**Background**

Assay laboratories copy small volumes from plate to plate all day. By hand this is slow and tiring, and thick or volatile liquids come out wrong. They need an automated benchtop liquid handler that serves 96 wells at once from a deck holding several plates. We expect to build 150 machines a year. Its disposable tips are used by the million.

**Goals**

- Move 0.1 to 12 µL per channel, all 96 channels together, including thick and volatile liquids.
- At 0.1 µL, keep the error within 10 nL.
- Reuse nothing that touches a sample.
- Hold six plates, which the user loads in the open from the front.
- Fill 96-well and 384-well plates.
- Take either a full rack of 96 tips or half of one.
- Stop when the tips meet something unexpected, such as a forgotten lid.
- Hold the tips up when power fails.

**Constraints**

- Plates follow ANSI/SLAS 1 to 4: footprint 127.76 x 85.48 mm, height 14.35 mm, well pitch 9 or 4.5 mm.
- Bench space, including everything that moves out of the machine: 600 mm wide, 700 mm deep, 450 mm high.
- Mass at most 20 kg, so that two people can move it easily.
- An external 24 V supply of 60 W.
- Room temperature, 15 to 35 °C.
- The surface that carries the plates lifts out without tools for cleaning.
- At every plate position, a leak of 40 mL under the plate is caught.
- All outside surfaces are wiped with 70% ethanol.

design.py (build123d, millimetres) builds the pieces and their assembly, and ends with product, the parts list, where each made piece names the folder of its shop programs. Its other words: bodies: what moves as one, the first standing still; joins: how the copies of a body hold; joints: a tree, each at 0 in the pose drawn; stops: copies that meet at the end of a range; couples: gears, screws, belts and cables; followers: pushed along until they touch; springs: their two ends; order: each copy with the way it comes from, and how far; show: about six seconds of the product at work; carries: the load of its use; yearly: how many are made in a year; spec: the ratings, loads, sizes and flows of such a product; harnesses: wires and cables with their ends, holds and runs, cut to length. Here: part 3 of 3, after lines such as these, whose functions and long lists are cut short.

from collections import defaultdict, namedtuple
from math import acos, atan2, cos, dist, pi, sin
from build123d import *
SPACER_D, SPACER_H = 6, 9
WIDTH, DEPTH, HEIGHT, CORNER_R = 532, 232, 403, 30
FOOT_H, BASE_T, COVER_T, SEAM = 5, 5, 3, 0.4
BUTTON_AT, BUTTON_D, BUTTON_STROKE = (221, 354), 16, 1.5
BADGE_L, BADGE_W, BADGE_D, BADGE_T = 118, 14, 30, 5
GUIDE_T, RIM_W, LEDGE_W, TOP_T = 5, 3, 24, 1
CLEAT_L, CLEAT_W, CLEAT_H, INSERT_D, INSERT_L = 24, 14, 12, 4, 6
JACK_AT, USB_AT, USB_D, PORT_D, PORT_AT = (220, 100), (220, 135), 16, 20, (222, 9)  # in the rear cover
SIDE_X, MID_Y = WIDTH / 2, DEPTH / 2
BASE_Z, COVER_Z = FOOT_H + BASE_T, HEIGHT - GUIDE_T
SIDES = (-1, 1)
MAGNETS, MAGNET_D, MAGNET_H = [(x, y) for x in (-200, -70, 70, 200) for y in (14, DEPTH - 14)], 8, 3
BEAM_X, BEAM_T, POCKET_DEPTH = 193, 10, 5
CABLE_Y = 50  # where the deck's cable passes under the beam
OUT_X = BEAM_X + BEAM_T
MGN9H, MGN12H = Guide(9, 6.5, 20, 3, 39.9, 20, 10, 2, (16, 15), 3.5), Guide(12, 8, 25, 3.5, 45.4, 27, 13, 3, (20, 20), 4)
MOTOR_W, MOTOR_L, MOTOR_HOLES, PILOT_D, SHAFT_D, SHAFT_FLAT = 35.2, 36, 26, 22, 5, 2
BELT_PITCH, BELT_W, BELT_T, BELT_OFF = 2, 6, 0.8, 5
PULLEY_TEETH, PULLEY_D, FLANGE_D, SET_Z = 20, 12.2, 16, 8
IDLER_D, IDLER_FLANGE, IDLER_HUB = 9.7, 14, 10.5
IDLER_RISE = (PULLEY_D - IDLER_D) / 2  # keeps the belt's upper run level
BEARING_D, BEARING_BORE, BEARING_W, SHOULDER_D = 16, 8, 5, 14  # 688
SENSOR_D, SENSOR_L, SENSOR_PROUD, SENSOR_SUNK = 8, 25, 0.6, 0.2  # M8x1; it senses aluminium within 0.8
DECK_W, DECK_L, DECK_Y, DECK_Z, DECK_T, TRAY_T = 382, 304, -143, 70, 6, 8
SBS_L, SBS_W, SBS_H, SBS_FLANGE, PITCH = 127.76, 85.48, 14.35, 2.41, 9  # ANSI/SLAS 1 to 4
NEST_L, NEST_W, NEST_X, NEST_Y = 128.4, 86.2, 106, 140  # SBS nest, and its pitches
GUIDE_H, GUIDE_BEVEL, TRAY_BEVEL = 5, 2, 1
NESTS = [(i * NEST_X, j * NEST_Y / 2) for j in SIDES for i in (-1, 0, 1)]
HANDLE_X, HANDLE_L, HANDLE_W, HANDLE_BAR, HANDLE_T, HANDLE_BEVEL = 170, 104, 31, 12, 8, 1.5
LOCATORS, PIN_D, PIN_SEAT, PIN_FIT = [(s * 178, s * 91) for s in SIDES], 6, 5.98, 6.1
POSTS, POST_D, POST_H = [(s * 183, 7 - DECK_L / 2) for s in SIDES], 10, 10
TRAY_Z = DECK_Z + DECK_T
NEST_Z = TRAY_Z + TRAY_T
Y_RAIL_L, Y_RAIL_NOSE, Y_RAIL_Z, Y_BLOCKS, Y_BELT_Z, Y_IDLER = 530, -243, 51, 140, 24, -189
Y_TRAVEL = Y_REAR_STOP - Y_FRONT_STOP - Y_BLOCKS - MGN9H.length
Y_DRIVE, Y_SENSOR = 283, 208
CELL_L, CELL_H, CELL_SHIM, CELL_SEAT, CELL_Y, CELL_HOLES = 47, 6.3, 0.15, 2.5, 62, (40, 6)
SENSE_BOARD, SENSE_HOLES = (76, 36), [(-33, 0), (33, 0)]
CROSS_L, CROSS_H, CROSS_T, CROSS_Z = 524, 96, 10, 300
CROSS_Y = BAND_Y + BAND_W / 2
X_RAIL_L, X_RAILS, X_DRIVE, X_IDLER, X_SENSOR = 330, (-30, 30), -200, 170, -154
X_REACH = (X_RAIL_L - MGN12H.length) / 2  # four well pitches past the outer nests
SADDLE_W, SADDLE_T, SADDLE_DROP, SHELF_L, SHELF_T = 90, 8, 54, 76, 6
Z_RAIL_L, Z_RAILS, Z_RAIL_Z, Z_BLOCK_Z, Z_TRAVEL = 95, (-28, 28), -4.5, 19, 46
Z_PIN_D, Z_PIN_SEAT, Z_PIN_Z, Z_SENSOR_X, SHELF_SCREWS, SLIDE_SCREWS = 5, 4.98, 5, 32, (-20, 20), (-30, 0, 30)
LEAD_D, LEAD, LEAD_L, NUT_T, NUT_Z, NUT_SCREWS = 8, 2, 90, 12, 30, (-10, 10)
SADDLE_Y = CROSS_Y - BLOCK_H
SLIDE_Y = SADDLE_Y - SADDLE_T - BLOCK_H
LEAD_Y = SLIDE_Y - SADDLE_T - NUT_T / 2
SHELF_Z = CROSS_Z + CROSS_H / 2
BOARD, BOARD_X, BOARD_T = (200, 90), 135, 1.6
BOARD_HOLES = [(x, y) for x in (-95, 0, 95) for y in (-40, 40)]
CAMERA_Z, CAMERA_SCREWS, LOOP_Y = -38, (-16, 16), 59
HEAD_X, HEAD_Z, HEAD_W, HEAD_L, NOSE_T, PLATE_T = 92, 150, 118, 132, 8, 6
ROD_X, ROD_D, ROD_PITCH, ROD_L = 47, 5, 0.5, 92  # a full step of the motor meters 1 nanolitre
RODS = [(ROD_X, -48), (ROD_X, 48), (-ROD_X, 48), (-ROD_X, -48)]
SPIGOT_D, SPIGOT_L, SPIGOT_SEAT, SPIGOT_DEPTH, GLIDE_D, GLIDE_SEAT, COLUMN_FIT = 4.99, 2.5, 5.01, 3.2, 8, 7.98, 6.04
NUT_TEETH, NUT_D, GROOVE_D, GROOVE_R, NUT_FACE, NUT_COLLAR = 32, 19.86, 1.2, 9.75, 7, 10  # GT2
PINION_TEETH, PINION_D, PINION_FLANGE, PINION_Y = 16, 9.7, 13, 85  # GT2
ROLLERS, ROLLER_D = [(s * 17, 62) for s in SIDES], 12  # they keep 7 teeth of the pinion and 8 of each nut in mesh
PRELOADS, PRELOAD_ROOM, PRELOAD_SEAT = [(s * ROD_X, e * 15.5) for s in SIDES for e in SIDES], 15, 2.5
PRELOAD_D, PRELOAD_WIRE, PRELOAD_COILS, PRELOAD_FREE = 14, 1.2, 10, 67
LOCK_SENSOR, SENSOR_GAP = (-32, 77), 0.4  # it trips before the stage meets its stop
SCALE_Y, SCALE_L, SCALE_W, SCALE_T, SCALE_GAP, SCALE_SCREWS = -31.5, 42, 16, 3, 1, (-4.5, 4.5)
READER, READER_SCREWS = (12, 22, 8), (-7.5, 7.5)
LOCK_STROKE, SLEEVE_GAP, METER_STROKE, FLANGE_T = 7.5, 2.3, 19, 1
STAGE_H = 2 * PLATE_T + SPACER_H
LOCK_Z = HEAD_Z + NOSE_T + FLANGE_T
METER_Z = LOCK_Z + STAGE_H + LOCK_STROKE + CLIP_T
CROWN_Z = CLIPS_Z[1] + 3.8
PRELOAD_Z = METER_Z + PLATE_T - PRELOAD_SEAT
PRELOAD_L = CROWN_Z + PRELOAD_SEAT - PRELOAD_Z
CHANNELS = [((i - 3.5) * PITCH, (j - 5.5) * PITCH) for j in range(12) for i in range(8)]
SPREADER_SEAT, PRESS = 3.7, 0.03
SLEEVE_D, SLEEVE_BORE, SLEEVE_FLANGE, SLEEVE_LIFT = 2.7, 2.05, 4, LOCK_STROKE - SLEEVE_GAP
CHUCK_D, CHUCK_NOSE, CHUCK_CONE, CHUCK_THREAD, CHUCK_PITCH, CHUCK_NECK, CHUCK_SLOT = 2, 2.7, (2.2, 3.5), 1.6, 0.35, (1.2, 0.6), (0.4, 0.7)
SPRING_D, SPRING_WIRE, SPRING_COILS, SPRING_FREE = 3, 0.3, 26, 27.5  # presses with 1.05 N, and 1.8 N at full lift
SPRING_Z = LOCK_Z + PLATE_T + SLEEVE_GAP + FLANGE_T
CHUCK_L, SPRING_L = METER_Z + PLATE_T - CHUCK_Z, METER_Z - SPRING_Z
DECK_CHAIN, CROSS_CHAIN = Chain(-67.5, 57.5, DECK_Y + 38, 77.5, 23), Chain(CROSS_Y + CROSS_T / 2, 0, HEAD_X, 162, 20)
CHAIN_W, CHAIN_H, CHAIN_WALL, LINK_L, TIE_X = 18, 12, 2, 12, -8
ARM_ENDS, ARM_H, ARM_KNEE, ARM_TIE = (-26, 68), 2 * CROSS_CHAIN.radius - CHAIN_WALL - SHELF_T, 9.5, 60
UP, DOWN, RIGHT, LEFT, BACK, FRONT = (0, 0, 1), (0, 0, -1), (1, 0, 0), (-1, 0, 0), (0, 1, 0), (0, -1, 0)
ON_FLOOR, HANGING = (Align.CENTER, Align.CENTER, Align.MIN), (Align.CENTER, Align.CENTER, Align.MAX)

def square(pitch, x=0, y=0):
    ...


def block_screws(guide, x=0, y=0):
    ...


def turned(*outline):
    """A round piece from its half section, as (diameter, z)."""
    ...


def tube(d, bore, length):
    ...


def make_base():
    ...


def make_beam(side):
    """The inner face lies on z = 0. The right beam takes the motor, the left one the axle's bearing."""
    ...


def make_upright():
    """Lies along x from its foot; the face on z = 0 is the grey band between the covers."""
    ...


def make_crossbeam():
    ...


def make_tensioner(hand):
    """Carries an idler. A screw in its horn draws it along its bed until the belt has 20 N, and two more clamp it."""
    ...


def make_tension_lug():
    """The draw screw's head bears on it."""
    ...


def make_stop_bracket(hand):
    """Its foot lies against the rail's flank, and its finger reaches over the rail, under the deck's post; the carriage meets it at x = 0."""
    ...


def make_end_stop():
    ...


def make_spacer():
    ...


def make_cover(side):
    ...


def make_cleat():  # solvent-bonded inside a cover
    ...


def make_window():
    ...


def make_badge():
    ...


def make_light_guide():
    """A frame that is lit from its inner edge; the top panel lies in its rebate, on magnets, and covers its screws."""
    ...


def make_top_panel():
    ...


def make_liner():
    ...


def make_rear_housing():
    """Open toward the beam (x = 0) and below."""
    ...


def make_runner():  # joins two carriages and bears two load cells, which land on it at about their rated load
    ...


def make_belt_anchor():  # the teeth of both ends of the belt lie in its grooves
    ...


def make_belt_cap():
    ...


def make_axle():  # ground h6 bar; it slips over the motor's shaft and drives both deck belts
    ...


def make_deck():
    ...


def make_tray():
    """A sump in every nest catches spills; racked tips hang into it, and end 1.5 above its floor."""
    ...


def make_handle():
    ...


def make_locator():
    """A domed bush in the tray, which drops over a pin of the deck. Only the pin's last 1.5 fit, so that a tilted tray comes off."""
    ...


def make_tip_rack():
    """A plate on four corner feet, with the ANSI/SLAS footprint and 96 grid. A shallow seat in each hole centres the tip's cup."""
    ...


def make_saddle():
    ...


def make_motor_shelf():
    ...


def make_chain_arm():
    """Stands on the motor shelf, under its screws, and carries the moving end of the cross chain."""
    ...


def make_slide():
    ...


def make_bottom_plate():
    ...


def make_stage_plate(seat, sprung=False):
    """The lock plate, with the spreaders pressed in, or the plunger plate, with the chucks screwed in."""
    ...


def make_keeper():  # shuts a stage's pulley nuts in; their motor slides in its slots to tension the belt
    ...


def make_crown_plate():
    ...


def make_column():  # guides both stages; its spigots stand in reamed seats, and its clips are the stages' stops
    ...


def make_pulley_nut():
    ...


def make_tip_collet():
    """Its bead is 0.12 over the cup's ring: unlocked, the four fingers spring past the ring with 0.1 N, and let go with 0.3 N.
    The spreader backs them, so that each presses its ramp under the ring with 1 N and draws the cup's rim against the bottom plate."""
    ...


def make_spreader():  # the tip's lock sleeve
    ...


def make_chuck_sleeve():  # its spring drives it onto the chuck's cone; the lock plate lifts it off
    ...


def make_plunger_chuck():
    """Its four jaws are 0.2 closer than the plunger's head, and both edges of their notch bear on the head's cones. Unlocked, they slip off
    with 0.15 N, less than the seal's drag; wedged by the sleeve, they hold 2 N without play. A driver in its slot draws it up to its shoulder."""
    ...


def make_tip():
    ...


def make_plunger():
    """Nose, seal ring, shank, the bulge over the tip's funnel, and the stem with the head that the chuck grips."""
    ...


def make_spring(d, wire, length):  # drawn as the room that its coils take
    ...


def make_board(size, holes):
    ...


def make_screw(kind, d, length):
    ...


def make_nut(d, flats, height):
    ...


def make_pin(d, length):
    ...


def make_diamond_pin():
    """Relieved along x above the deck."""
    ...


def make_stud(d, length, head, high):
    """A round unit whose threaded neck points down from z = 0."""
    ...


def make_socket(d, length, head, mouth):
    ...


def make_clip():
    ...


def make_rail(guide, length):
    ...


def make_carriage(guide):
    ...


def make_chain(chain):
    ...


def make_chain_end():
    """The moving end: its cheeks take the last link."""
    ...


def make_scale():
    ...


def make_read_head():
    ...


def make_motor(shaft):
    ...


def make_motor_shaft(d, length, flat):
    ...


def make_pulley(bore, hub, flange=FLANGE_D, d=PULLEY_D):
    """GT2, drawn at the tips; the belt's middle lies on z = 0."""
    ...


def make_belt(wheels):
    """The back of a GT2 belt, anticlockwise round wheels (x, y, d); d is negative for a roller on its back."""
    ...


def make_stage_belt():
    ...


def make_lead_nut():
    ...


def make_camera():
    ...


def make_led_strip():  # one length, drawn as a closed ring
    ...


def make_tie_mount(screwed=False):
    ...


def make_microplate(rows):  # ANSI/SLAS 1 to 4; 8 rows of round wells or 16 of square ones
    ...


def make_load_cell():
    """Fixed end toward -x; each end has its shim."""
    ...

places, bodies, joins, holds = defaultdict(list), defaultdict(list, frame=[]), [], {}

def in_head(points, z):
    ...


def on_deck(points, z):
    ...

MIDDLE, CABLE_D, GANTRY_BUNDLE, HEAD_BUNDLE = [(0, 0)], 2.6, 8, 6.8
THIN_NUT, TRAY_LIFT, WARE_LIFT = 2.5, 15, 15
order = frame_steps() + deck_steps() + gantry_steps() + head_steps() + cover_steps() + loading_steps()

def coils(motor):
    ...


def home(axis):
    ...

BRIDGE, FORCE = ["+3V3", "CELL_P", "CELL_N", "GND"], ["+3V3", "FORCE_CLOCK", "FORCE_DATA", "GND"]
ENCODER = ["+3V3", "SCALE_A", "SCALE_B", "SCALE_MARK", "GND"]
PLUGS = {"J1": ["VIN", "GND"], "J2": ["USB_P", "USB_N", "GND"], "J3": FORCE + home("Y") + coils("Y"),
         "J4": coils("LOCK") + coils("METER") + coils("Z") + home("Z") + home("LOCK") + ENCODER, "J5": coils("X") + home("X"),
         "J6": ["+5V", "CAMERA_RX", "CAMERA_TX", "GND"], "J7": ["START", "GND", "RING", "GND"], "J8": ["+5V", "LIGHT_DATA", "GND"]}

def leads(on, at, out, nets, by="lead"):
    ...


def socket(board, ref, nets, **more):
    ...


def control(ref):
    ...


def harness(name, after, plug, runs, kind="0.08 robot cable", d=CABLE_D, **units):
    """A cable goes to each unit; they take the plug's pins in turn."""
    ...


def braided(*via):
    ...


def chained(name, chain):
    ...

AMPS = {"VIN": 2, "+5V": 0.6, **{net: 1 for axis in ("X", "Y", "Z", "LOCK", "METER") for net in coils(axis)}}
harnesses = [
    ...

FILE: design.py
    harness("Deck", "Camera-1", control("J3"), [
        braided("plug", 120, (245, 190, 275), "riser_top", 145, "riser_foot"),
        ["riser_foot", 95, (235, 150, 25), "pillar", 100, (222, 230, 14), "motor"],
        ["riser_foot", 100, (240, 185, 40), "home"],
        ["riser_foot", 105, (236, 150, 40), "side", 110, (OUT_X, CABLE_Y, BASE_Z + 2), "floor 1", 101, "floor 2", 103, "floor 3", 42, "Deck chain"],
        chained("Deck chain", DECK_CHAIN), ["Deck chain end", 100, "force"]],
        force=socket("Sensor board-1", "J5", FORCE, fitted_in_place=True),
        home=leads("Home sensor-1", (BEAM_X - SENSOR_PROUD + SENSOR_L, Y_SENSOR, Y_BELT_Z), RIGHT, home("Y")),
        motor=leads("Motor-1", (OUT_X + 30, Y_DRIVE - MOTOR_W / 2, Y_BELT_Z), FRONT, coils("Y"))),
    harness("Cross drive", "Camera-1", control("J5"), [["plug", 80, "cross_end", 100, "cross", 90, "motor"], ["cross", 70, "home"]],
            motor=leads("Motor-2", (X_DRIVE + MOTOR_W / 2, CROSS_Y + CROSS_T + 30, CROSS_Z + 8), RIGHT, coils("X")),
            home=leads("Home sensor-2", (X_SENSOR, CROSS_Y - SENSOR_PROUD + SENSOR_L, CROSS_Z), BACK, home("X"))),
    harness("Camera", "Camera-1", control("J6"), [["plug", 65, "camera"]],
            camera=leads("Camera-1", (0, CROSS_Y + CROSS_T + 24, CROSS_Z + CAMERA_Z), BACK, PLUGS["J6"])),
    harness("Gantry", "Cross chain-1", control("J4"), [
        braided("plug", 130, (70, 192, 338), "feed", 66, (-28, 155, 345), "Cross chain"), chained("Cross chain", CROSS_CHAIN),
        ["Cross chain end", ARM_TIE + TIE_X, "arm"], braided("arm", 150, (HEAD_X - 78, 108, 380), "saddle"),
        ["saddle", 15, "fork", 34, "shelf"], ["fork", 33, "motor"], ["fork", 80, (HEAD_X + 32, 80, 385), "home"],
        braided("shelf", 230, (HEAD_X + 95, LOOP_Y, 300), "crown"),
        ["crown", 100, (HEAD_X - 40, 45, 250), "meter"],
        ["crown", 90, (HEAD_X - 30, 78, 245), "crown_side", 40, "crown_rear", 110, (HEAD_X - 55, 190, 240), "lock"],
        ["crown_rear", 115, (HEAD_X - 40, 192, 240), "lock_home"], ["crown", 80, (HEAD_X - 2, 72, 246), "encoder"]],
        lock=leads("Motor-3", (HEAD_X - MOTOR_W / 2, MID_Y + PINION_Y, LOCK_Z + STAGE_H + 30), LEFT, coils("LOCK")),
        meter=leads("Motor-4", (HEAD_X - MOTOR_W / 2, MID_Y - PINION_Y, METER_Z + STAGE_H + 30), LEFT, coils("METER")),
        motor=leads("Lift motor-1", (HEAD_X, LEAD_Y - MOTOR_W / 2, SHELF_Z + SHELF_T + 30), FRONT, coils("Z")),
        home=leads("Home sensor-4", (HEAD_X + Z_SENSOR_X, SLIDE_Y - SADDLE_T / 2, SHELF_Z + SENSOR_SUNK + SENSOR_L), UP, home("Z")),
        lock_home=leads("Home sensor-3", *in_head([LOCK_SENSOR], HEAD_Z + NOSE_T + SENSOR_GAP + SENSOR_L), UP, home("LOCK")),
        encoder=leads("Read head-1", *in_head([(HEAD_W / 2 - READER[0], SCALE_Y)], CROWN_Z + PLATE_T + READER[2] / 2), LEFT, ENCODER)),
    harness("Button", "@front cover", control("J7"), [["plug", 75, (226, 190, 348), "panel", 140, (238, 80, 370), "button"]],
            button=leads("Switch-1", (BUTTON_AT[0], 28 - BADGE_T, BUTTON_AT[1]), BACK, PLUGS["J7"], "solder")),
    harness("Power", "@rear cover", control("J1"), [["plug", 120, "power", 105, (234, 200, 125), "jack"]], "0.25 cable", 3.2,
            jack=leads("Power socket-1", (JACK_AT[0], DEPTH - 13, JACK_AT[1]), FRONT, PLUGS["J1"], "solder")),
    harness("USB", "@rear cover", control("J2"), [["plug", 100, "data", 110, "usb"]], "0.08 screened cable",
            usb=leads("USB socket-1", (USB_AT[0], DEPTH - 20, USB_AT[1]), FRONT, PLUGS["J2"])),
    harness("Light", "@light", control("J8"), [["plug", 80, "strip"]],
            strip=leads("LED strip-1", (165, DEPTH - LEDGE_W - 0.8, HEIGHT - TOP_T - 4.2), DOWN, PLUGS["J8"])),
]


def copies(piece, shape):
    return [place * shape for place in places[piece]]


if __name__ == "__main__":
    assembly = Compound(children=[
        *copies("Base", make_base()),  # Base
        *copies("Left beam", make_beam(-1)),  # Left beam
        *copies("Right beam", make_beam(1)),  # Right beam
        *copies("Front cover", make_cover(-1)),  # Front cover
        *copies("Rear cover", make_cover(1)),  # Rear cover
        *copies("Upright", make_upright()),  # Upright
        *copies("Crossbeam", make_crossbeam()),  # Crossbeam
        *copies("Liner", make_liner()),  # Liner
        *copies("Left tensioner", make_tensioner(1)),  # Left tensioner
        *copies("Right tensioner", make_tensioner(-1)),  # Right tensioner
        *copies("Tension lug", make_tension_lug()),  # Tension lug
        *copies("Left stop bracket", make_stop_bracket(1)),  # Left stop bracket
        *copies("Right stop bracket", make_stop_bracket(-1)),  # Right stop bracket
        *copies("Chain arm", make_chain_arm()),  # Chain arm
        *copies("End stop", make_end_stop()),  # End stop
        *copies("Spacer", make_spacer()),  # Spacer
        *copies("Cleat", make_cleat()),  # Cleat
        *copies("Window", make_window()),  # Window
        *copies("Badge", make_badge()),  # Badge
        *copies("Light guide", make_light_guide()),  # Light guide
        *copies("Top panel", make_top_panel()),  # Top panel
        *copies("Rear housing", make_rear_housing()),  # Rear housing
        *copies("Runner", make_runner()),  # Runner
        *copies("Belt anchor", make_belt_anchor()),  # Belt anchor
        *copies("Belt cap", make_belt_cap()),  # Belt cap
        *copies("Axle", make_axle()),  # Axle
        *copies("Deck", make_deck()),  # Deck
        *copies("Tray", make_tray()),  # Tray
        *copies("Handle", make_handle()),  # Handle
        *copies("Locator", make_locator()),  # Locator
        *copies("Tip rack", make_tip_rack()),  # Tip rack
        *copies("Saddle", make_saddle()),  # Saddle
        *copies("Motor shelf", make_motor_shelf()),  # Motor shelf
        *copies("Slide", make_slide()),  # Slide
        *copies("Bottom plate", make_bottom_plate()),  # Bottom plate
        *copies("Keeper", make_keeper()),  # Keeper
        *copies("Crown plate", make_crown_plate()),  # Crown plate
        *copies("Column", make_column()),  # Column
        *copies("Pulley nut", make_pulley_nut()),  # Pulley nut
        *copies("Tip collet", make_tip_collet()),  # Tip collet
        *copies("Spreader", make_spreader()),  # Spreader
        *copies("Chuck sleeve", make_chuck_sleeve()),  # Chuck sleeve
        *copies("Plunger chuck", make_plunger_chuck()),  # Plunger chuck
        *copies("Tip", make_tip()),  # Tip
        *copies("Plunger", make_plunger()),  # Plunger
        *copies("Lock plate", make_stage_plate(SPREADER_SEAT)),  # Lock plate
        *copies("Plunger plate", make_stage_plate(CHUCK_THREAD, sprung=True)),  # Plunger plate
        *copies("Chuck spring", make_spring(SPRING_D, SPRING_WIRE, SPRING_L)),  # Chuck spring
        *copies("Preload spring", make_spring(PRELOAD_D, PRELOAD_WIRE, PRELOAD_L)),  # Preload spring
        *copies("Control board", make_board(BOARD, BOARD_HOLES)),  # Control board
        *copies("Sensor board", make_board(SENSE_BOARD, SENSE_HOLES)),  # Sensor board
        *copies("Deck rail", make_rail(MGN9H, Y_RAIL_L)),  # Deck rail
        *copies("Cross rail", make_rail(MGN12H, X_RAIL_L)),  # Cross rail
        *copies("Lift rail", make_rail(MGN12H, Z_RAIL_L)),  # Lift rail
        *copies("Deck carriage", make_carriage(MGN9H)),  # Deck carriage
        *copies("Cross carriage", make_carriage(MGN12H)),  # Cross carriage
        *copies("Lift carriage", make_carriage(MGN12H)),  # Lift carriage
        *copies("Motor", make_motor(SHAFT_D)),  # Motor
        *copies("Motor shaft", make_motor_shaft(SHAFT_D, 24, True)),  # Motor shaft
        *copies("Lift motor", make_motor(LEAD_D)),  # Lift motor
        *copies("Lead screw", make_motor_shaft(LEAD_D, LEAD_L, False)),  # Lead screw
        *copies("Lead nut", make_lead_nut()),  # Lead nut
        *copies("Motor pulley", make_pulley(SHAFT_D, 7)),  # Motor pulley
        *copies("Axle pulley", make_pulley(BEARING_BORE, 7)),  # Axle pulley
        *copies("Pinion", make_pulley(SHAFT_D, 7, PINION_FLANGE, PINION_D)),  # Pinion
        *copies("Roller", tube(ROLLER_D, SPACER_D + 0.04, NUT_FACE)),  # Roller
        *copies("Roller hub", tube(SPACER_D, 3.1, SPACER_H)),  # Roller hub
        *copies("Guide bush", tube(GLIDE_D, COLUMN_FIT, PLATE_T)),  # Guide bush
        *copies("Idler", make_pulley(6.04, 0, IDLER_FLANGE, IDLER_D)),  # Idler
        *copies("Idler hub", tube(6, 3.1, IDLER_HUB)),  # Idler hub
        *copies("Deck belt", make_belt([(0, IDLER_RISE, IDLER_D), (Y_DRIVE - Y_IDLER, 0, PULLEY_D)])),  # Deck belt
        *copies("Cross belt", make_belt([(0, 0, PULLEY_D), (X_IDLER - X_DRIVE, IDLER_RISE, IDLER_D)])),  # Cross belt
        *copies("Stage belt", make_stage_belt()),  # Stage belt
        *copies("Bearing outer ring", tube(BEARING_D, 11, BEARING_W)),  # Bearing outer ring
        *copies("Bearing inner ring", tube(10.6, BEARING_BORE, BEARING_W)),  # Bearing inner ring
        *copies("Threaded rod", Cylinder(ROD_D / 2, ROD_L, align=HANGING)),  # Threaded rod
        *copies("Clip", make_clip()),  # Clip
        *copies("Locating pin", make_pin(PIN_D, 16)),  # Locating pin
        *copies("Diamond pin", make_diamond_pin()),  # Diamond pin
        *copies("Stop pin", make_pin(Z_PIN_D, 28)),  # Stop pin
        *copies("Foot", Cone(8.4, 10, FOOT_H, align=HANGING)),  # Foot
        *copies("Insert", tube(INSERT_D, 3, -INSERT_L)),  # Insert
        *copies("Post", make_stud(4, 6, POST_D, POST_H)),  # Post
        *copies("Load cell", make_load_cell()),  # Load cell
        *copies("Home sensor", Cylinder(SENSOR_D / 2, SENSOR_L, align=ON_FLOOR)),  # Home sensor
        *copies("Tie mount", make_tie_mount()),  # Tie mount
        *copies("Tie anchor", make_tie_mount(screwed=True)),  # Tie anchor
        *copies("Deck chain", make_chain(DECK_CHAIN)),  # Deck chain
        *copies("Deck chain end", make_chain_end()),  # Deck chain end
        *copies("Cross chain", make_chain(CROSS_CHAIN)),  # Cross chain
        *copies("Cross chain end", make_chain_end()),  # Cross chain end
        *copies("Encoder scale", make_scale()),  # Encoder scale
        *copies("Read head", make_read_head()),  # Read head
        *copies("Magnet", Cylinder(MAGNET_D / 2, MAGNET_H, align=ON_FLOOR)),  # Magnet
        *copies("Camera", make_camera()),  # Camera
        *copies("LED strip", make_led_strip()),  # LED strip
        *copies("Power socket", make_socket(8, 13, 10, 5.6)),  # Power socket
        *copies("USB socket", make_socket(USB_D, 20, 19, 9)),  # USB socket
        *copies("Switch", make_socket(BUTTON_D, 28, 18, 12.1)),  # Switch
        *copies("Button", turned((0, BUTTON_STROKE - 6), (12, BUTTON_STROKE - 6), (12, 2), (0, 2))),  # Button
        *copies("Plate 96", make_microplate(8)),  # Plate 96
        *copies("Plate 384", make_microplate(16)),  # Plate 384
        *copies("Nut M3", make_nut(3, 5.5, 2.4)),  # Nut M3
        *copies("Thin nut M5", make_nut(5, 8, THIN_NUT)),  # Thin nut M5
        *copies("Nut M8", make_nut(8, 13, 4)),  # Nut M8
        *copies("Nut M16", make_nut(16, 19, 3)),  # Nut M16
        *copies("Tapping screw", make_screw("button", 2.9, 16)),  # Tapping screw
        *copies("Cap screw M3x8", make_screw("cap", 3, 8)),  # Cap screw M3x8
        *copies("Cap screw M3x10", make_screw("cap", 3, 10)),  # Cap screw M3x10
        *copies("Cap screw M3x12", make_screw("cap", 3, 12)),  # Cap screw M3x12
        *copies("Cap screw M3x16", make_screw("cap", 3, 16)),  # Cap screw M3x16
        *copies("Cap screw M3x20", make_screw("cap", 3, 20)),  # Cap screw M3x20
        *copies("Cap screw M4x16", make_screw("cap", 4, 16)),  # Cap screw M4x16
        *copies("Cap screw M4x20", make_screw("cap", 4, 20)),  # Cap screw M4x20
        *copies("Button screw M3x6", make_screw("button", 3, 6)),  # Button screw M3x6
        *copies("Button screw M3x8", make_screw("button", 3, 8)),  # Button screw M3x8
        *copies("Button screw M3x10", make_screw("button", 3, 10)),  # Button screw M3x10
        *copies("Button screw M3x12", make_screw("button", 3, 12)),  # Button screw M3x12
        *copies("Button screw M3x14", make_screw("button", 3, 14)),  # Button screw M3x14
        *copies("Black screw M3x10", make_screw("cap", 3, 10)),  # Black screw M3x10
        *copies("Black screw M3x40", make_screw("cap", 3, 40)),  # Black screw M3x40
        *copies("Sunk screw M3x8", make_screw("sunk", 3, 8)),  # Sunk screw M3x8
        *copies("Sunk screw M3x10", make_screw("sunk", 3, 10)),  # Sunk screw M3x10
        *copies("Sunk screw M3x14", make_screw("sunk", 3, 14)),  # Sunk screw M3x14
        *copies("Sunk screw M3x20", make_screw("sunk", 3, 20)),  # Sunk screw M3x20
        *copies("Set screw M3x4", make_screw("set", 3, 4)),  # Set screw M3x4
        *copies("Set screw M3x6", make_screw("set", 3, 6)),  # Set screw M3x6
    ])


def made(material, finish, *names, **more):
    return {name: {"folder": name.lower().replace(" ", "_"), "material": material, "finish": finish, **more} for name in names}


def bought(what, finish, *names, **more):
    return {name: {"bought": what, "finish": finish, **more} for name in names}


def threads(d, pitch, points, start, end, male=False):
    return [{"male": male, "d": d, "pitch": pitch, "from": (*p, start), "to": (*p, end)} for p in points]


def joint(kind, name, on, at, axis, moves=None, **more):
    return {"name": name, "type": kind, "on": on, "moves": moves or name, "at": at, "axis": axis, **more}


ALU, SHEET, STAINLESS, FREE_STAINLESS = "aluminium 6061-T6", "aluminium 5052-H32", "stainless steel 304", "stainless steel 303"
HARD_STAINLESS, BRASS, STEEL = "stainless steel 17-4PH", "brass C360", "steel DC01"
WHITE = "#f5f7fa paint"
STEPPER, LIFT_STEPPER = "stepper motor NEMA 14 x 36, 1 A, 0.23 Nm", "stepper motor NEMA 14 x 36 with lead screw Tr8x2 x 90, 1 A, 0.23 Nm"
SWITCH, IDLER = "push-button switch 16 mm, green ring light 5 V", "idler pulley GT2 16T with ball bearings, bore 3"
RAILS = [("Deck", MGN9H, Y_RAIL_L), ("Cross", MGN12H, X_RAIL_L), ("Lift", MGN12H, Z_RAIL_L)]
STANDARDS = {"Cap": "ISO4762", "Black": "ISO4762", "Button": "ISO7380", "Sunk": "ISO10642", "Set": "ISO4026"}
BELT_FEED = PULLEY_TEETH * BELT_PITCH / 360
STAGE_FEED = ROD_PITCH * PINION_TEETH / NUT_TEETH / 360
FEEDS = {"x": BELT_FEED, "y": BELT_FEED, "z": LEAD / 360, "meter": STAGE_FEED}  # mm for a degree of the motor
STAGES = [("lock", LOCK_Z, 1, LOCK_STROKE), ("meter", METER_Z, -1, METER_STROKE)]
RUNNING_TORQUE = 170  # N mm, of the 230 that a motor holds
METER_LOAD = 230  # N: the preload springs at full stroke, 170, and 96 seals, 58
DIP = 30  # brings the tips to 1.5 over the wells' floors


def drive(seconds, **travels):
    return {"move": {f"{axis} motor": travel / FEEDS[axis] for axis, travel in travels.items()}, "seconds": seconds}


product = {
    "name": "96-channel positive-displacement liquid handler",
    "yearly": 150,
    "pieces": {
        **made(ALU, "aluminium", "Base", "Crossbeam", "Runner", "Belt anchor", "Spacer", "Deck", "Tray", "Handle", "Saddle", "Motor shelf", "Slide",
               "Left beam", "Right beam", "Bottom plate", "Lock plate", "Keeper", "Crown plate", "End stop", "Tension lug"),
        **made(ALU, "#b4b4b8 paint", "Upright"),
        **made(STEEL, "#9c1428 paint", "Left stop bracket", "Right stop bracket"),
        **made(STEEL, "zinc steel", "Chain arm"),
        **made(SHEET, "aluminium", "Liner"),
        **made(ALU, "aluminium", "Plunger plate", threads=threads(CHUCK_THREAD, CHUCK_PITCH, CHANNELS, 0, PLATE_T)),
        **made(STAINLESS, "stainless steel", "Belt cap", "Chuck spring"),
        **made("spring steel", "blackened steel", "Preload spring"),
        **made(HARD_STAINLESS, "stainless steel", "Tip collet", flexible=True),
        **made(HARD_STAINLESS, "stainless steel", "Plunger chuck", flexible=True,
               threads=threads(CHUCK_THREAD, CHUCK_PITCH, MIDDLE, CHUCK_L, CHUCK_L - PLATE_T + CHUCK_NECK[1], True)),
        **made(FREE_STAINLESS, "stainless steel", "Axle", "Column", "Locator", "Left tensioner", "Right tensioner"),
        **made(BRASS, "brass", "Spreader", "Chuck sleeve"),
        **made("phosphor bronze", "bronze", "Pulley nut", threads=threads(ROD_D, ROD_PITCH, MIDDLE, -SPACER_H / 2 - BEARING_W, SPACER_H / 2 + BEARING_W)),
        **made("ABS", WHITE, "Front cover", "Rear cover"),
        **made("ABS", "white plastic", "Cleat"),
        **made("PA12", WHITE, "Rear housing"),
        **made("PETG", "#141414 clear", "Window"),
        **made("PETG", "white plastic", "Badge"),
        **made(STEEL, "#b4b4b8 paint", "Top panel"),
        **made("PETG", "#30c8f0 plastic", "Light guide"),
        **made("PP", "black plastic", "Tip rack"),
        **made("PP medical", "#e8e8e8 plastic", "Tip"),
        **made("HDPE", "#8c8870 plastic", "Plunger"),
        **made("FR4", "green plastic", "Control board", "Sensor board"),
        **{name: {"bought": f"{STANDARDS[name.split()[0]]} {name.split()[-1]}", "finish": "blackened steel" if "Black" in name else "stainless steel"}
           for name in places if " screw M" in name},
        **{name: {"bought": what} for name, what in {
            "Tapping screw": "TAPPING 2.9x16", "Nut M3": "ISO4032 M3", "Thin nut M5": f"ISO4035 M5x{ROD_PITCH}", "Nut M8": "ISO4035 M8x1",
            "Magnet": f"MAGNET {MAGNET_D}x{MAGNET_H}", "Locating pin": "ISO2338 6x16", "Clip": "DIN6799 5", "Insert": f"INSERT M3x{INSERT_L}",
            "Bearing outer ring": "BEARING 688-2RS", "Bearing inner ring": "BEARING 688-2RS", "Power socket": "JACK 5.5x2.1"}.items()},
        **bought("FOOT 20x5", "grey rubber", "Foot"),
        **bought(f"thread-ground lead screw M5x{ROD_PITCH} x {ROD_L}, lead error 0.005, matched set", "stainless steel", "Threaded rod", material=FREE_STAINLESS,
                 threads=threads(ROD_D, ROD_PITCH, MIDDLE, 0, -ROD_L, True)),
        **bought("optical encoder read head, 1 um, quadrature and reference, 3.3 V 0.1 W", "black plastic", "Read head", grams=5),
        **bought("encoder scale on a steel carrier, 25 long, with reference mark", "stainless steel", "Encoder scale"),
        **{f"{axis} {part}": {"bought": f"energy chain 8 x 14 inside, R{chain.radius}, with end brackets", "finish": "black plastic", "material": "PA6"}
           for axis, chain in (("Deck", DECK_CHAIN), ("Cross", CROSS_CHAIN)) for part in ("chain", "chain end")},
        **bought("hardened dowel pin ISO 8734, 5 m6 x 28", "steel", "Stop pin", material="hardened shaft steel"),

        **bought("diamond locating pin 6 m6 x 16", "steel", "Diamond pin", material="hardened shaft steel"),
        **bought("plain polymer bush 6 x 8 x 6", "#e0d090 plastic", "Guide bush", material="acetal (POM)"),
        **bought("panel nut M16x1", "steel", "Nut M16", threads=threads(16, 1, MIDDLE, 0, 3)),
        **bought(f"rubber buffer {POST_D} x {POST_H} with stud M4x6", "black rubber", "Post", material="rubber", grams=3, threads=threads(4, 0.7, MIDDLE, 0, -6, True)),
        **{f"{axis} rail": {"bought": f"linear ball guide MGN{guide.rail_w}H x {length}", "finish": "steel"} for axis, guide, length in RAILS},
        **{f"{axis} carriage": {"bought": f"linear ball guide MGN{guide.rail_w}H x {length}", "finish": "steel", "grams": 26 if guide is MGN9H else 54,
                                "threads": threads(3, 0.5, block_screws(guide), guide.height, guide.height - guide.thread)} for axis, guide, length in RAILS},
        **bought(STEPPER, "black paint", "Motor", grams=180, threads=threads(3, 0.5, square(MOTOR_HOLES), 0, -5)),
        **bought(STEPPER, "steel", "Motor shaft"),
        **bought(LIFT_STEPPER, "black paint", "Lift motor", grams=180, threads=threads(3, 0.5, square(MOTOR_HOLES), 0, -5)),
        **bought(LIFT_STEPPER, "stainless steel", "Lead screw", threads=threads(LEAD_D, LEAD, MIDDLE, 2, LEAD_L, True)),
        **bought("nut block Tr8x2", "black plastic", "Lead nut", material="acetal (POM)", threads=threads(LEAD_D, LEAD, MIDDLE, -10, 10)),
        **{name: {"bought": f"timing pulley GT2 {teeth}T, bore {bore}", "finish": "aluminium",
                  "threads": [{"male": False, "d": 3, "pitch": 0.5, "from": (hub / 2, 0, SET_Z), "to": (bore / 2, 0, SET_Z)}]}
           for name, teeth, bore, hub in (("Motor pulley", PULLEY_TEETH, SHAFT_D, FLANGE_D), ("Axle pulley", PULLEY_TEETH, BEARING_BORE, FLANGE_D),
                                          ("Pinion", PINION_TEETH, SHAFT_D, PINION_FLANGE))},
        **bought("smooth idler roller 12 x 7 with ball bearings, bore 3", "steel", "Roller", "Roller hub"),
        **bought(IDLER, "aluminium", "Idler", "Idler hub"),
        # Belts are drawn as closed loops without their teeth
        **{f"{name} belt": {"bought": f"timing belt GT2 x 6, {length}", "finish": "black rubber", "material": "rubber"}
           for name, length in (("Deck", "cut to 978"), ("Cross", "cut to 774"), ("Stage", "endless, 494 long"))},
        **bought("load cell 47 x 12 x 6, 20 kg, 1 kohm bridge", "aluminium", "Load cell", grams=9,
                 threads=threads(3, 0.5, [(CELL_HOLES[0] / 2, s * CELL_HOLES[1] / 2) for s in SIDES], CELL_H / 2, CELL_SHIM - CELL_H / 2)),
        **bought("inductive proximity sensor M8 x 25, NPN open collector, 24 V, range 2", "stainless steel", "Home sensor", grams=8, threads=threads(SENSOR_D, 1, MIDDLE, 0, SENSOR_L, True)),
        **bought("self-adhesive cable tie mount 12 x 12", "white plastic", "Tie mount", material="PA6"),
        **bought("screw-on cable tie mount, M3", "white plastic", "Tie anchor", material="PA6"),
        **bought("serial camera module with wide lens, 5 V 0.5 W", "black plastic", "Camera", grams=20),
        **bought("side-emitting addressable RGB LED strip 4 mm, 5 V 3 W", "white plastic", "LED strip", grams=20),
        **bought("panel socket USB-C, M16, with leads", "black plastic", "USB socket", grams=12, threads=threads(16, 1, MIDDLE, 0, -20, True)),
        **bought(SWITCH, "#3cc860 plastic", "Switch", grams=14, threads=threads(16, 1, MIDDLE, 0, -28, True)),
        **bought(SWITCH, "stainless steel", "Button", grams=2),
        **bought("microplate, 96 wells", "clear", "Plate 96", material="PS medical", grams=45, prop=True),
        **bought("microplate, 384 wells", "#dcdcdc plastic", "Plate 384", material="PP medical", grams=55, prop=True),
    },
    "bodies": bodies,
    "joins": joins,
    "joints": [
        joint("hinge", "y motor", "frame", (0, Y_DRIVE, Y_BELT_Z), LEFT, range=(0, Y_TRAVEL / BELT_FEED)),
        *[joint("hinge", f"y idler {s + 2}", "frame", (s * (BEAM_X - BELT_OFF), Y_IDLER, Y_BELT_Z + IDLER_RISE), LEFT) for s in SIDES],
        joint("slide", "deck", "frame", (0, DECK_Y, Y_RAIL_Z), BACK, range=(0, Y_TRAVEL)),
        joint("hinge", "x motor", "frame", (X_DRIVE, CROSS_Y, CROSS_Z), BACK, range=[(s * X_REACH - HEAD_X) / BELT_FEED for s in SIDES]),
        joint("hinge", "x idler", "frame", (X_IDLER, CROSS_Y - BELT_OFF, CROSS_Z + IDLER_RISE), BACK),
        joint("slide", "saddle", "frame", (HEAD_X, SADDLE_Y, CROSS_Z), RIGHT, range=[s * X_REACH - HEAD_X for s in SIDES]),
        joint("hinge", "z motor", "saddle", (HEAD_X, LEAD_Y, SHELF_Z), DOWN, range=(-360 * Z_TRAVEL / LEAD, 0)),
        joint("slide", "head", "saddle", (HEAD_X, SLIDE_Y, CROSS_Z + Z_BLOCK_Z), UP, range=(-Z_TRAVEL, 0)),
        *[j for stage, z, end, stroke in STAGES for j in [
            joint("slide", stage, "head", (HEAD_X, MID_Y, z), UP, range=(0, stroke)),
            joint("hinge", f"{stage} motor", stage, (HEAD_X, MID_Y + end * PINION_Y, z + STAGE_H), UP, range=(0, stroke / STAGE_FEED)),
            *[joint("hinge", f"{stage} roller {k + 1}", stage, (HEAD_X + x, MID_Y + end * y, z + STAGE_H / 2), UP) for k, (x, y) in enumerate(ROLLERS)],
            *[joint("hinge", f"{stage} nut {k + 1}", stage, at, UP) for k, at in enumerate(in_head(RODS, z + STAGE_H / 2))]]],
        joint("slide", "sleeves", "meter", in_head(CHANNELS, SPRING_Z)[0], UP, range=(0, SLEEVE_LIFT)),  # each sleeve floats by itself
        joint("slide", "button", "frame", (BUTTON_AT[0], -BADGE_T, BUTTON_AT[1]), BACK, range=(0, BUTTON_STROKE)),
        joint("slide", "tray", "deck", (0, DECK_Y, TRAY_Z), UP, range=(0, TRAY_LIFT), comes_out=True),
        *[joint("slide", f"plate {k + 1}", "tray", at, UP, range=(0, WARE_LIFT), loose=True) for k, at in enumerate(on_deck(NESTS[:3], NEST_Z))],
    ],
    "stops": [{"joint": name, "at": at, "between": pair} for name, at, *pair in [
        ("deck", 0, "Deck carriage-1", "Left stop bracket-1"), ("deck", Y_TRAVEL, "Deck carriage-2", "End stop-1"),
        ("saddle", -X_REACH - HEAD_X, "Cross carriage-2", "End stop-3"), ("saddle", X_REACH - HEAD_X, "Cross carriage-2", "End stop-4"),
        ("head", 0, "Slide-1", "Motor shelf-1"), ("head", -Z_TRAVEL, "Stop pin-1", "Saddle-1"),
        ("lock", 0, "Lock plate-1", "Tip collet-1"), ("lock", LOCK_STROKE, "Keeper-1", "Clip-1"),
        ("meter", 0, "Plunger plate-1", "Clip-1"), ("meter", METER_STROKE, "Keeper-2", "Clip-3"),
        ("sleeves", 0, "Chuck sleeve-1", "Plunger chuck-1"), ("button", BUTTON_STROKE, "Button-1", "Switch-1")]],
    "couples": [
        {"follows": "deck", "drive": "y motor", "ratio": BELT_FEED, "between": ["Belt anchor-2", "Axle pulley-1"], "belt": "Deck belt-2"},
        {"follows": "y idler 1", "drive": "y motor", "between": ["Idler-1", "Axle pulley-2"], "belt": "Deck belt-1"},
        {"follows": "y idler 3", "drive": "y motor", "between": ["Idler-2", "Axle pulley-1"], "belt": "Deck belt-2"},
        {"follows": "saddle", "drive": "x motor", "ratio": BELT_FEED, "between": ["Belt anchor-3", "Motor pulley-1"], "belt": "Cross belt-1"},
        {"follows": "x idler", "drive": "x motor", "between": ["Idler-3", "Motor pulley-1"], "belt": "Cross belt-1"},
        {"follows": "head", "drive": "z motor", "ratio": LEAD / 360, "between": ["Lead nut-1", "Lead screw-1"]},
        *[{"follows": f"{stage} nut {k + 1}", "drive": f"{stage} motor", "ratio": PINION_TEETH / NUT_TEETH,
           "between": [f"Pulley nut-{4 * n + k + 1}", f"Pinion-{n + 1}"], "belt": f"Stage belt-{n + 1}"} for n, (stage, *_) in enumerate(STAGES) for k in range(4)],
        *[{"follows": f"{stage} roller {k}", "drive": f"{stage} motor", "crossed": True,
           "between": [f"Roller-{2 * n + k}", f"Pinion-{n + 1}"], "belt": f"Stage belt-{n + 1}"} for n, (stage, *_) in enumerate(STAGES) for k in (1, 2)],
        *[{"follows": stage, "drive": f"{stage} nut {k + 1}", "ratio": ROD_PITCH / 360,
           "between": [f"Threaded rod-{k + 1}", f"Pulley nut-{4 * n + k + 1}"]} for n, (stage, *_) in enumerate(STAGES) for k in range(4)],
    ],
    "followers": [{"joint": "sleeves", "between": ["Chuck sleeve-1", "Spreader-1"], "toward": -1}],
    "springs": [{"copy": f"{name}-{k + 1}", "from": [below, (x, y, z)], "to": [above, (x, y, z + length)]}
                for name, below, above, feet, length in (("Chuck spring", "sleeves", "meter", in_head(CHANNELS, SPRING_Z), SPRING_L),
                                                         ("Preload spring", "meter", "head", in_head(PRELOADS, PRELOAD_Z), PRELOAD_L))
                for k, (x, y, z) in enumerate(feet)],
    "harnesses": harnesses,
    "order": order,
    "show": [
        {"light": True, "seconds": 0.2}, drive(1.2, y=MID_Y - DECK_Y + NEST_Y / 2, x=-HEAD_X),
        drive(0.5, z=-DIP), drive(0.6, meter=METER_STROKE), drive(0.4, z=0), drive(0.7, x=NEST_X - HEAD_X),
        drive(0.5, z=-DIP), drive(0.6, meter=0), drive(0.4, z=0), drive(1.2, y=0, x=0)],
    "carries": [{"on": ["Tray-1"], "newtons": 20}],  # six full reservoirs
    "spec": {
        "size": [WIDTH, None, HEIGHT], "grams": 18000, "volts": 24, "watts": 48, "range_c": [15, 35],
        "mates": [["Tray-1", "SBS nest"], ["Plate 96-1", "SBS plate"], ["Plate 96-1", "wells 96"],
                  ["Plate 384-1", "wells 384"], ["Bottom plate-1", "pitch 9"], ["Tip rack-1", "pitch 9"]],
        "wetted": ["Tip-1", "Plunger-1", "Plate 96-1", "Plate 384-1"], "meets": ["water", "ethanol"],
        "work": [{"drive": f"{axis} motor", "by": "motor", "out": out, "travel": travel, "newtons": newtons, "rated": RUNNING_TORQUE} for axis, out, travel, newtons in [
            ("y", "deck", Y_TRAVEL, 10), ("x", "saddle", 2 * X_REACH, 10), ("z", "head", Z_TRAVEL, 60), ("lock", "lock", LOCK_STROKE, 300), ("meter", "meter", METER_STROKE, METER_LOAD)]],
        "acts": [
            {"act": "lift", "joint": "tray", "from": 0, "to": TRAY_LIFT, "grip": "Handle-2", "hold": "Deck-1", "source": "worked",  # a hand on each handle
             "at": (HANDLE_X + HANDLE_W - HANDLE_BAR, DECK_Y, NEST_Z + SPACER_H + HANDLE_T / 2),
             "by": [["Locator-1", "Locating pin-1"], ["Locator-2", "Diamond pin-1"]], "curve": [[0, 25], [2, 25], [TRAY_LIFT, 24]]},
            {"act": "plate in nest", "joint": "plate 2", "from": WARE_LIFT, "to": 0, "grip": "Plate 96-1", "hold": "Tray-1", "source": "worked",
             "at": (SBS_W / 2 - 2, DECK_Y - NEST_Y / 2, NEST_Z + 10), "by": [["Plate 96-1", "Tray-1"]], "curve": [[WARE_LIFT, -0.45], [GUIDE_H, -0.45], [0.2, -0.4], [0, 1]]},
            {"act": "key press", "joint": "button", "from": 0, "to": BUTTON_STROKE, "grip": "Button-1", "hold": "Front cover-1", "source": "usual for the switch",
             "at": (BUTTON_AT[0], -BADGE_T - 2, BUTTON_AT[1]), "by": ["the bought switch's spring"], "curve": [[0, 1], [1, 3], [1.2, 2.2], [BUTTON_STROKE, 4]]},
            {"act": "take a plate out", "joint": "plate 3", "from": 0, "to": WARE_LIFT, "grip": "Plate 96-2", "hold": "Tray-1", "source": "worked",
             "at": (NEST_X + SBS_W / 2 - 2, DECK_Y - NEST_Y / 2, NEST_Z + 10), "by": [["Plate 96-2", "Tray-1"]], "curve": [[0, 0.5], [GUIDE_H, 0.5], [WARE_LIFT, 0.45]]},
        ],
    },
}
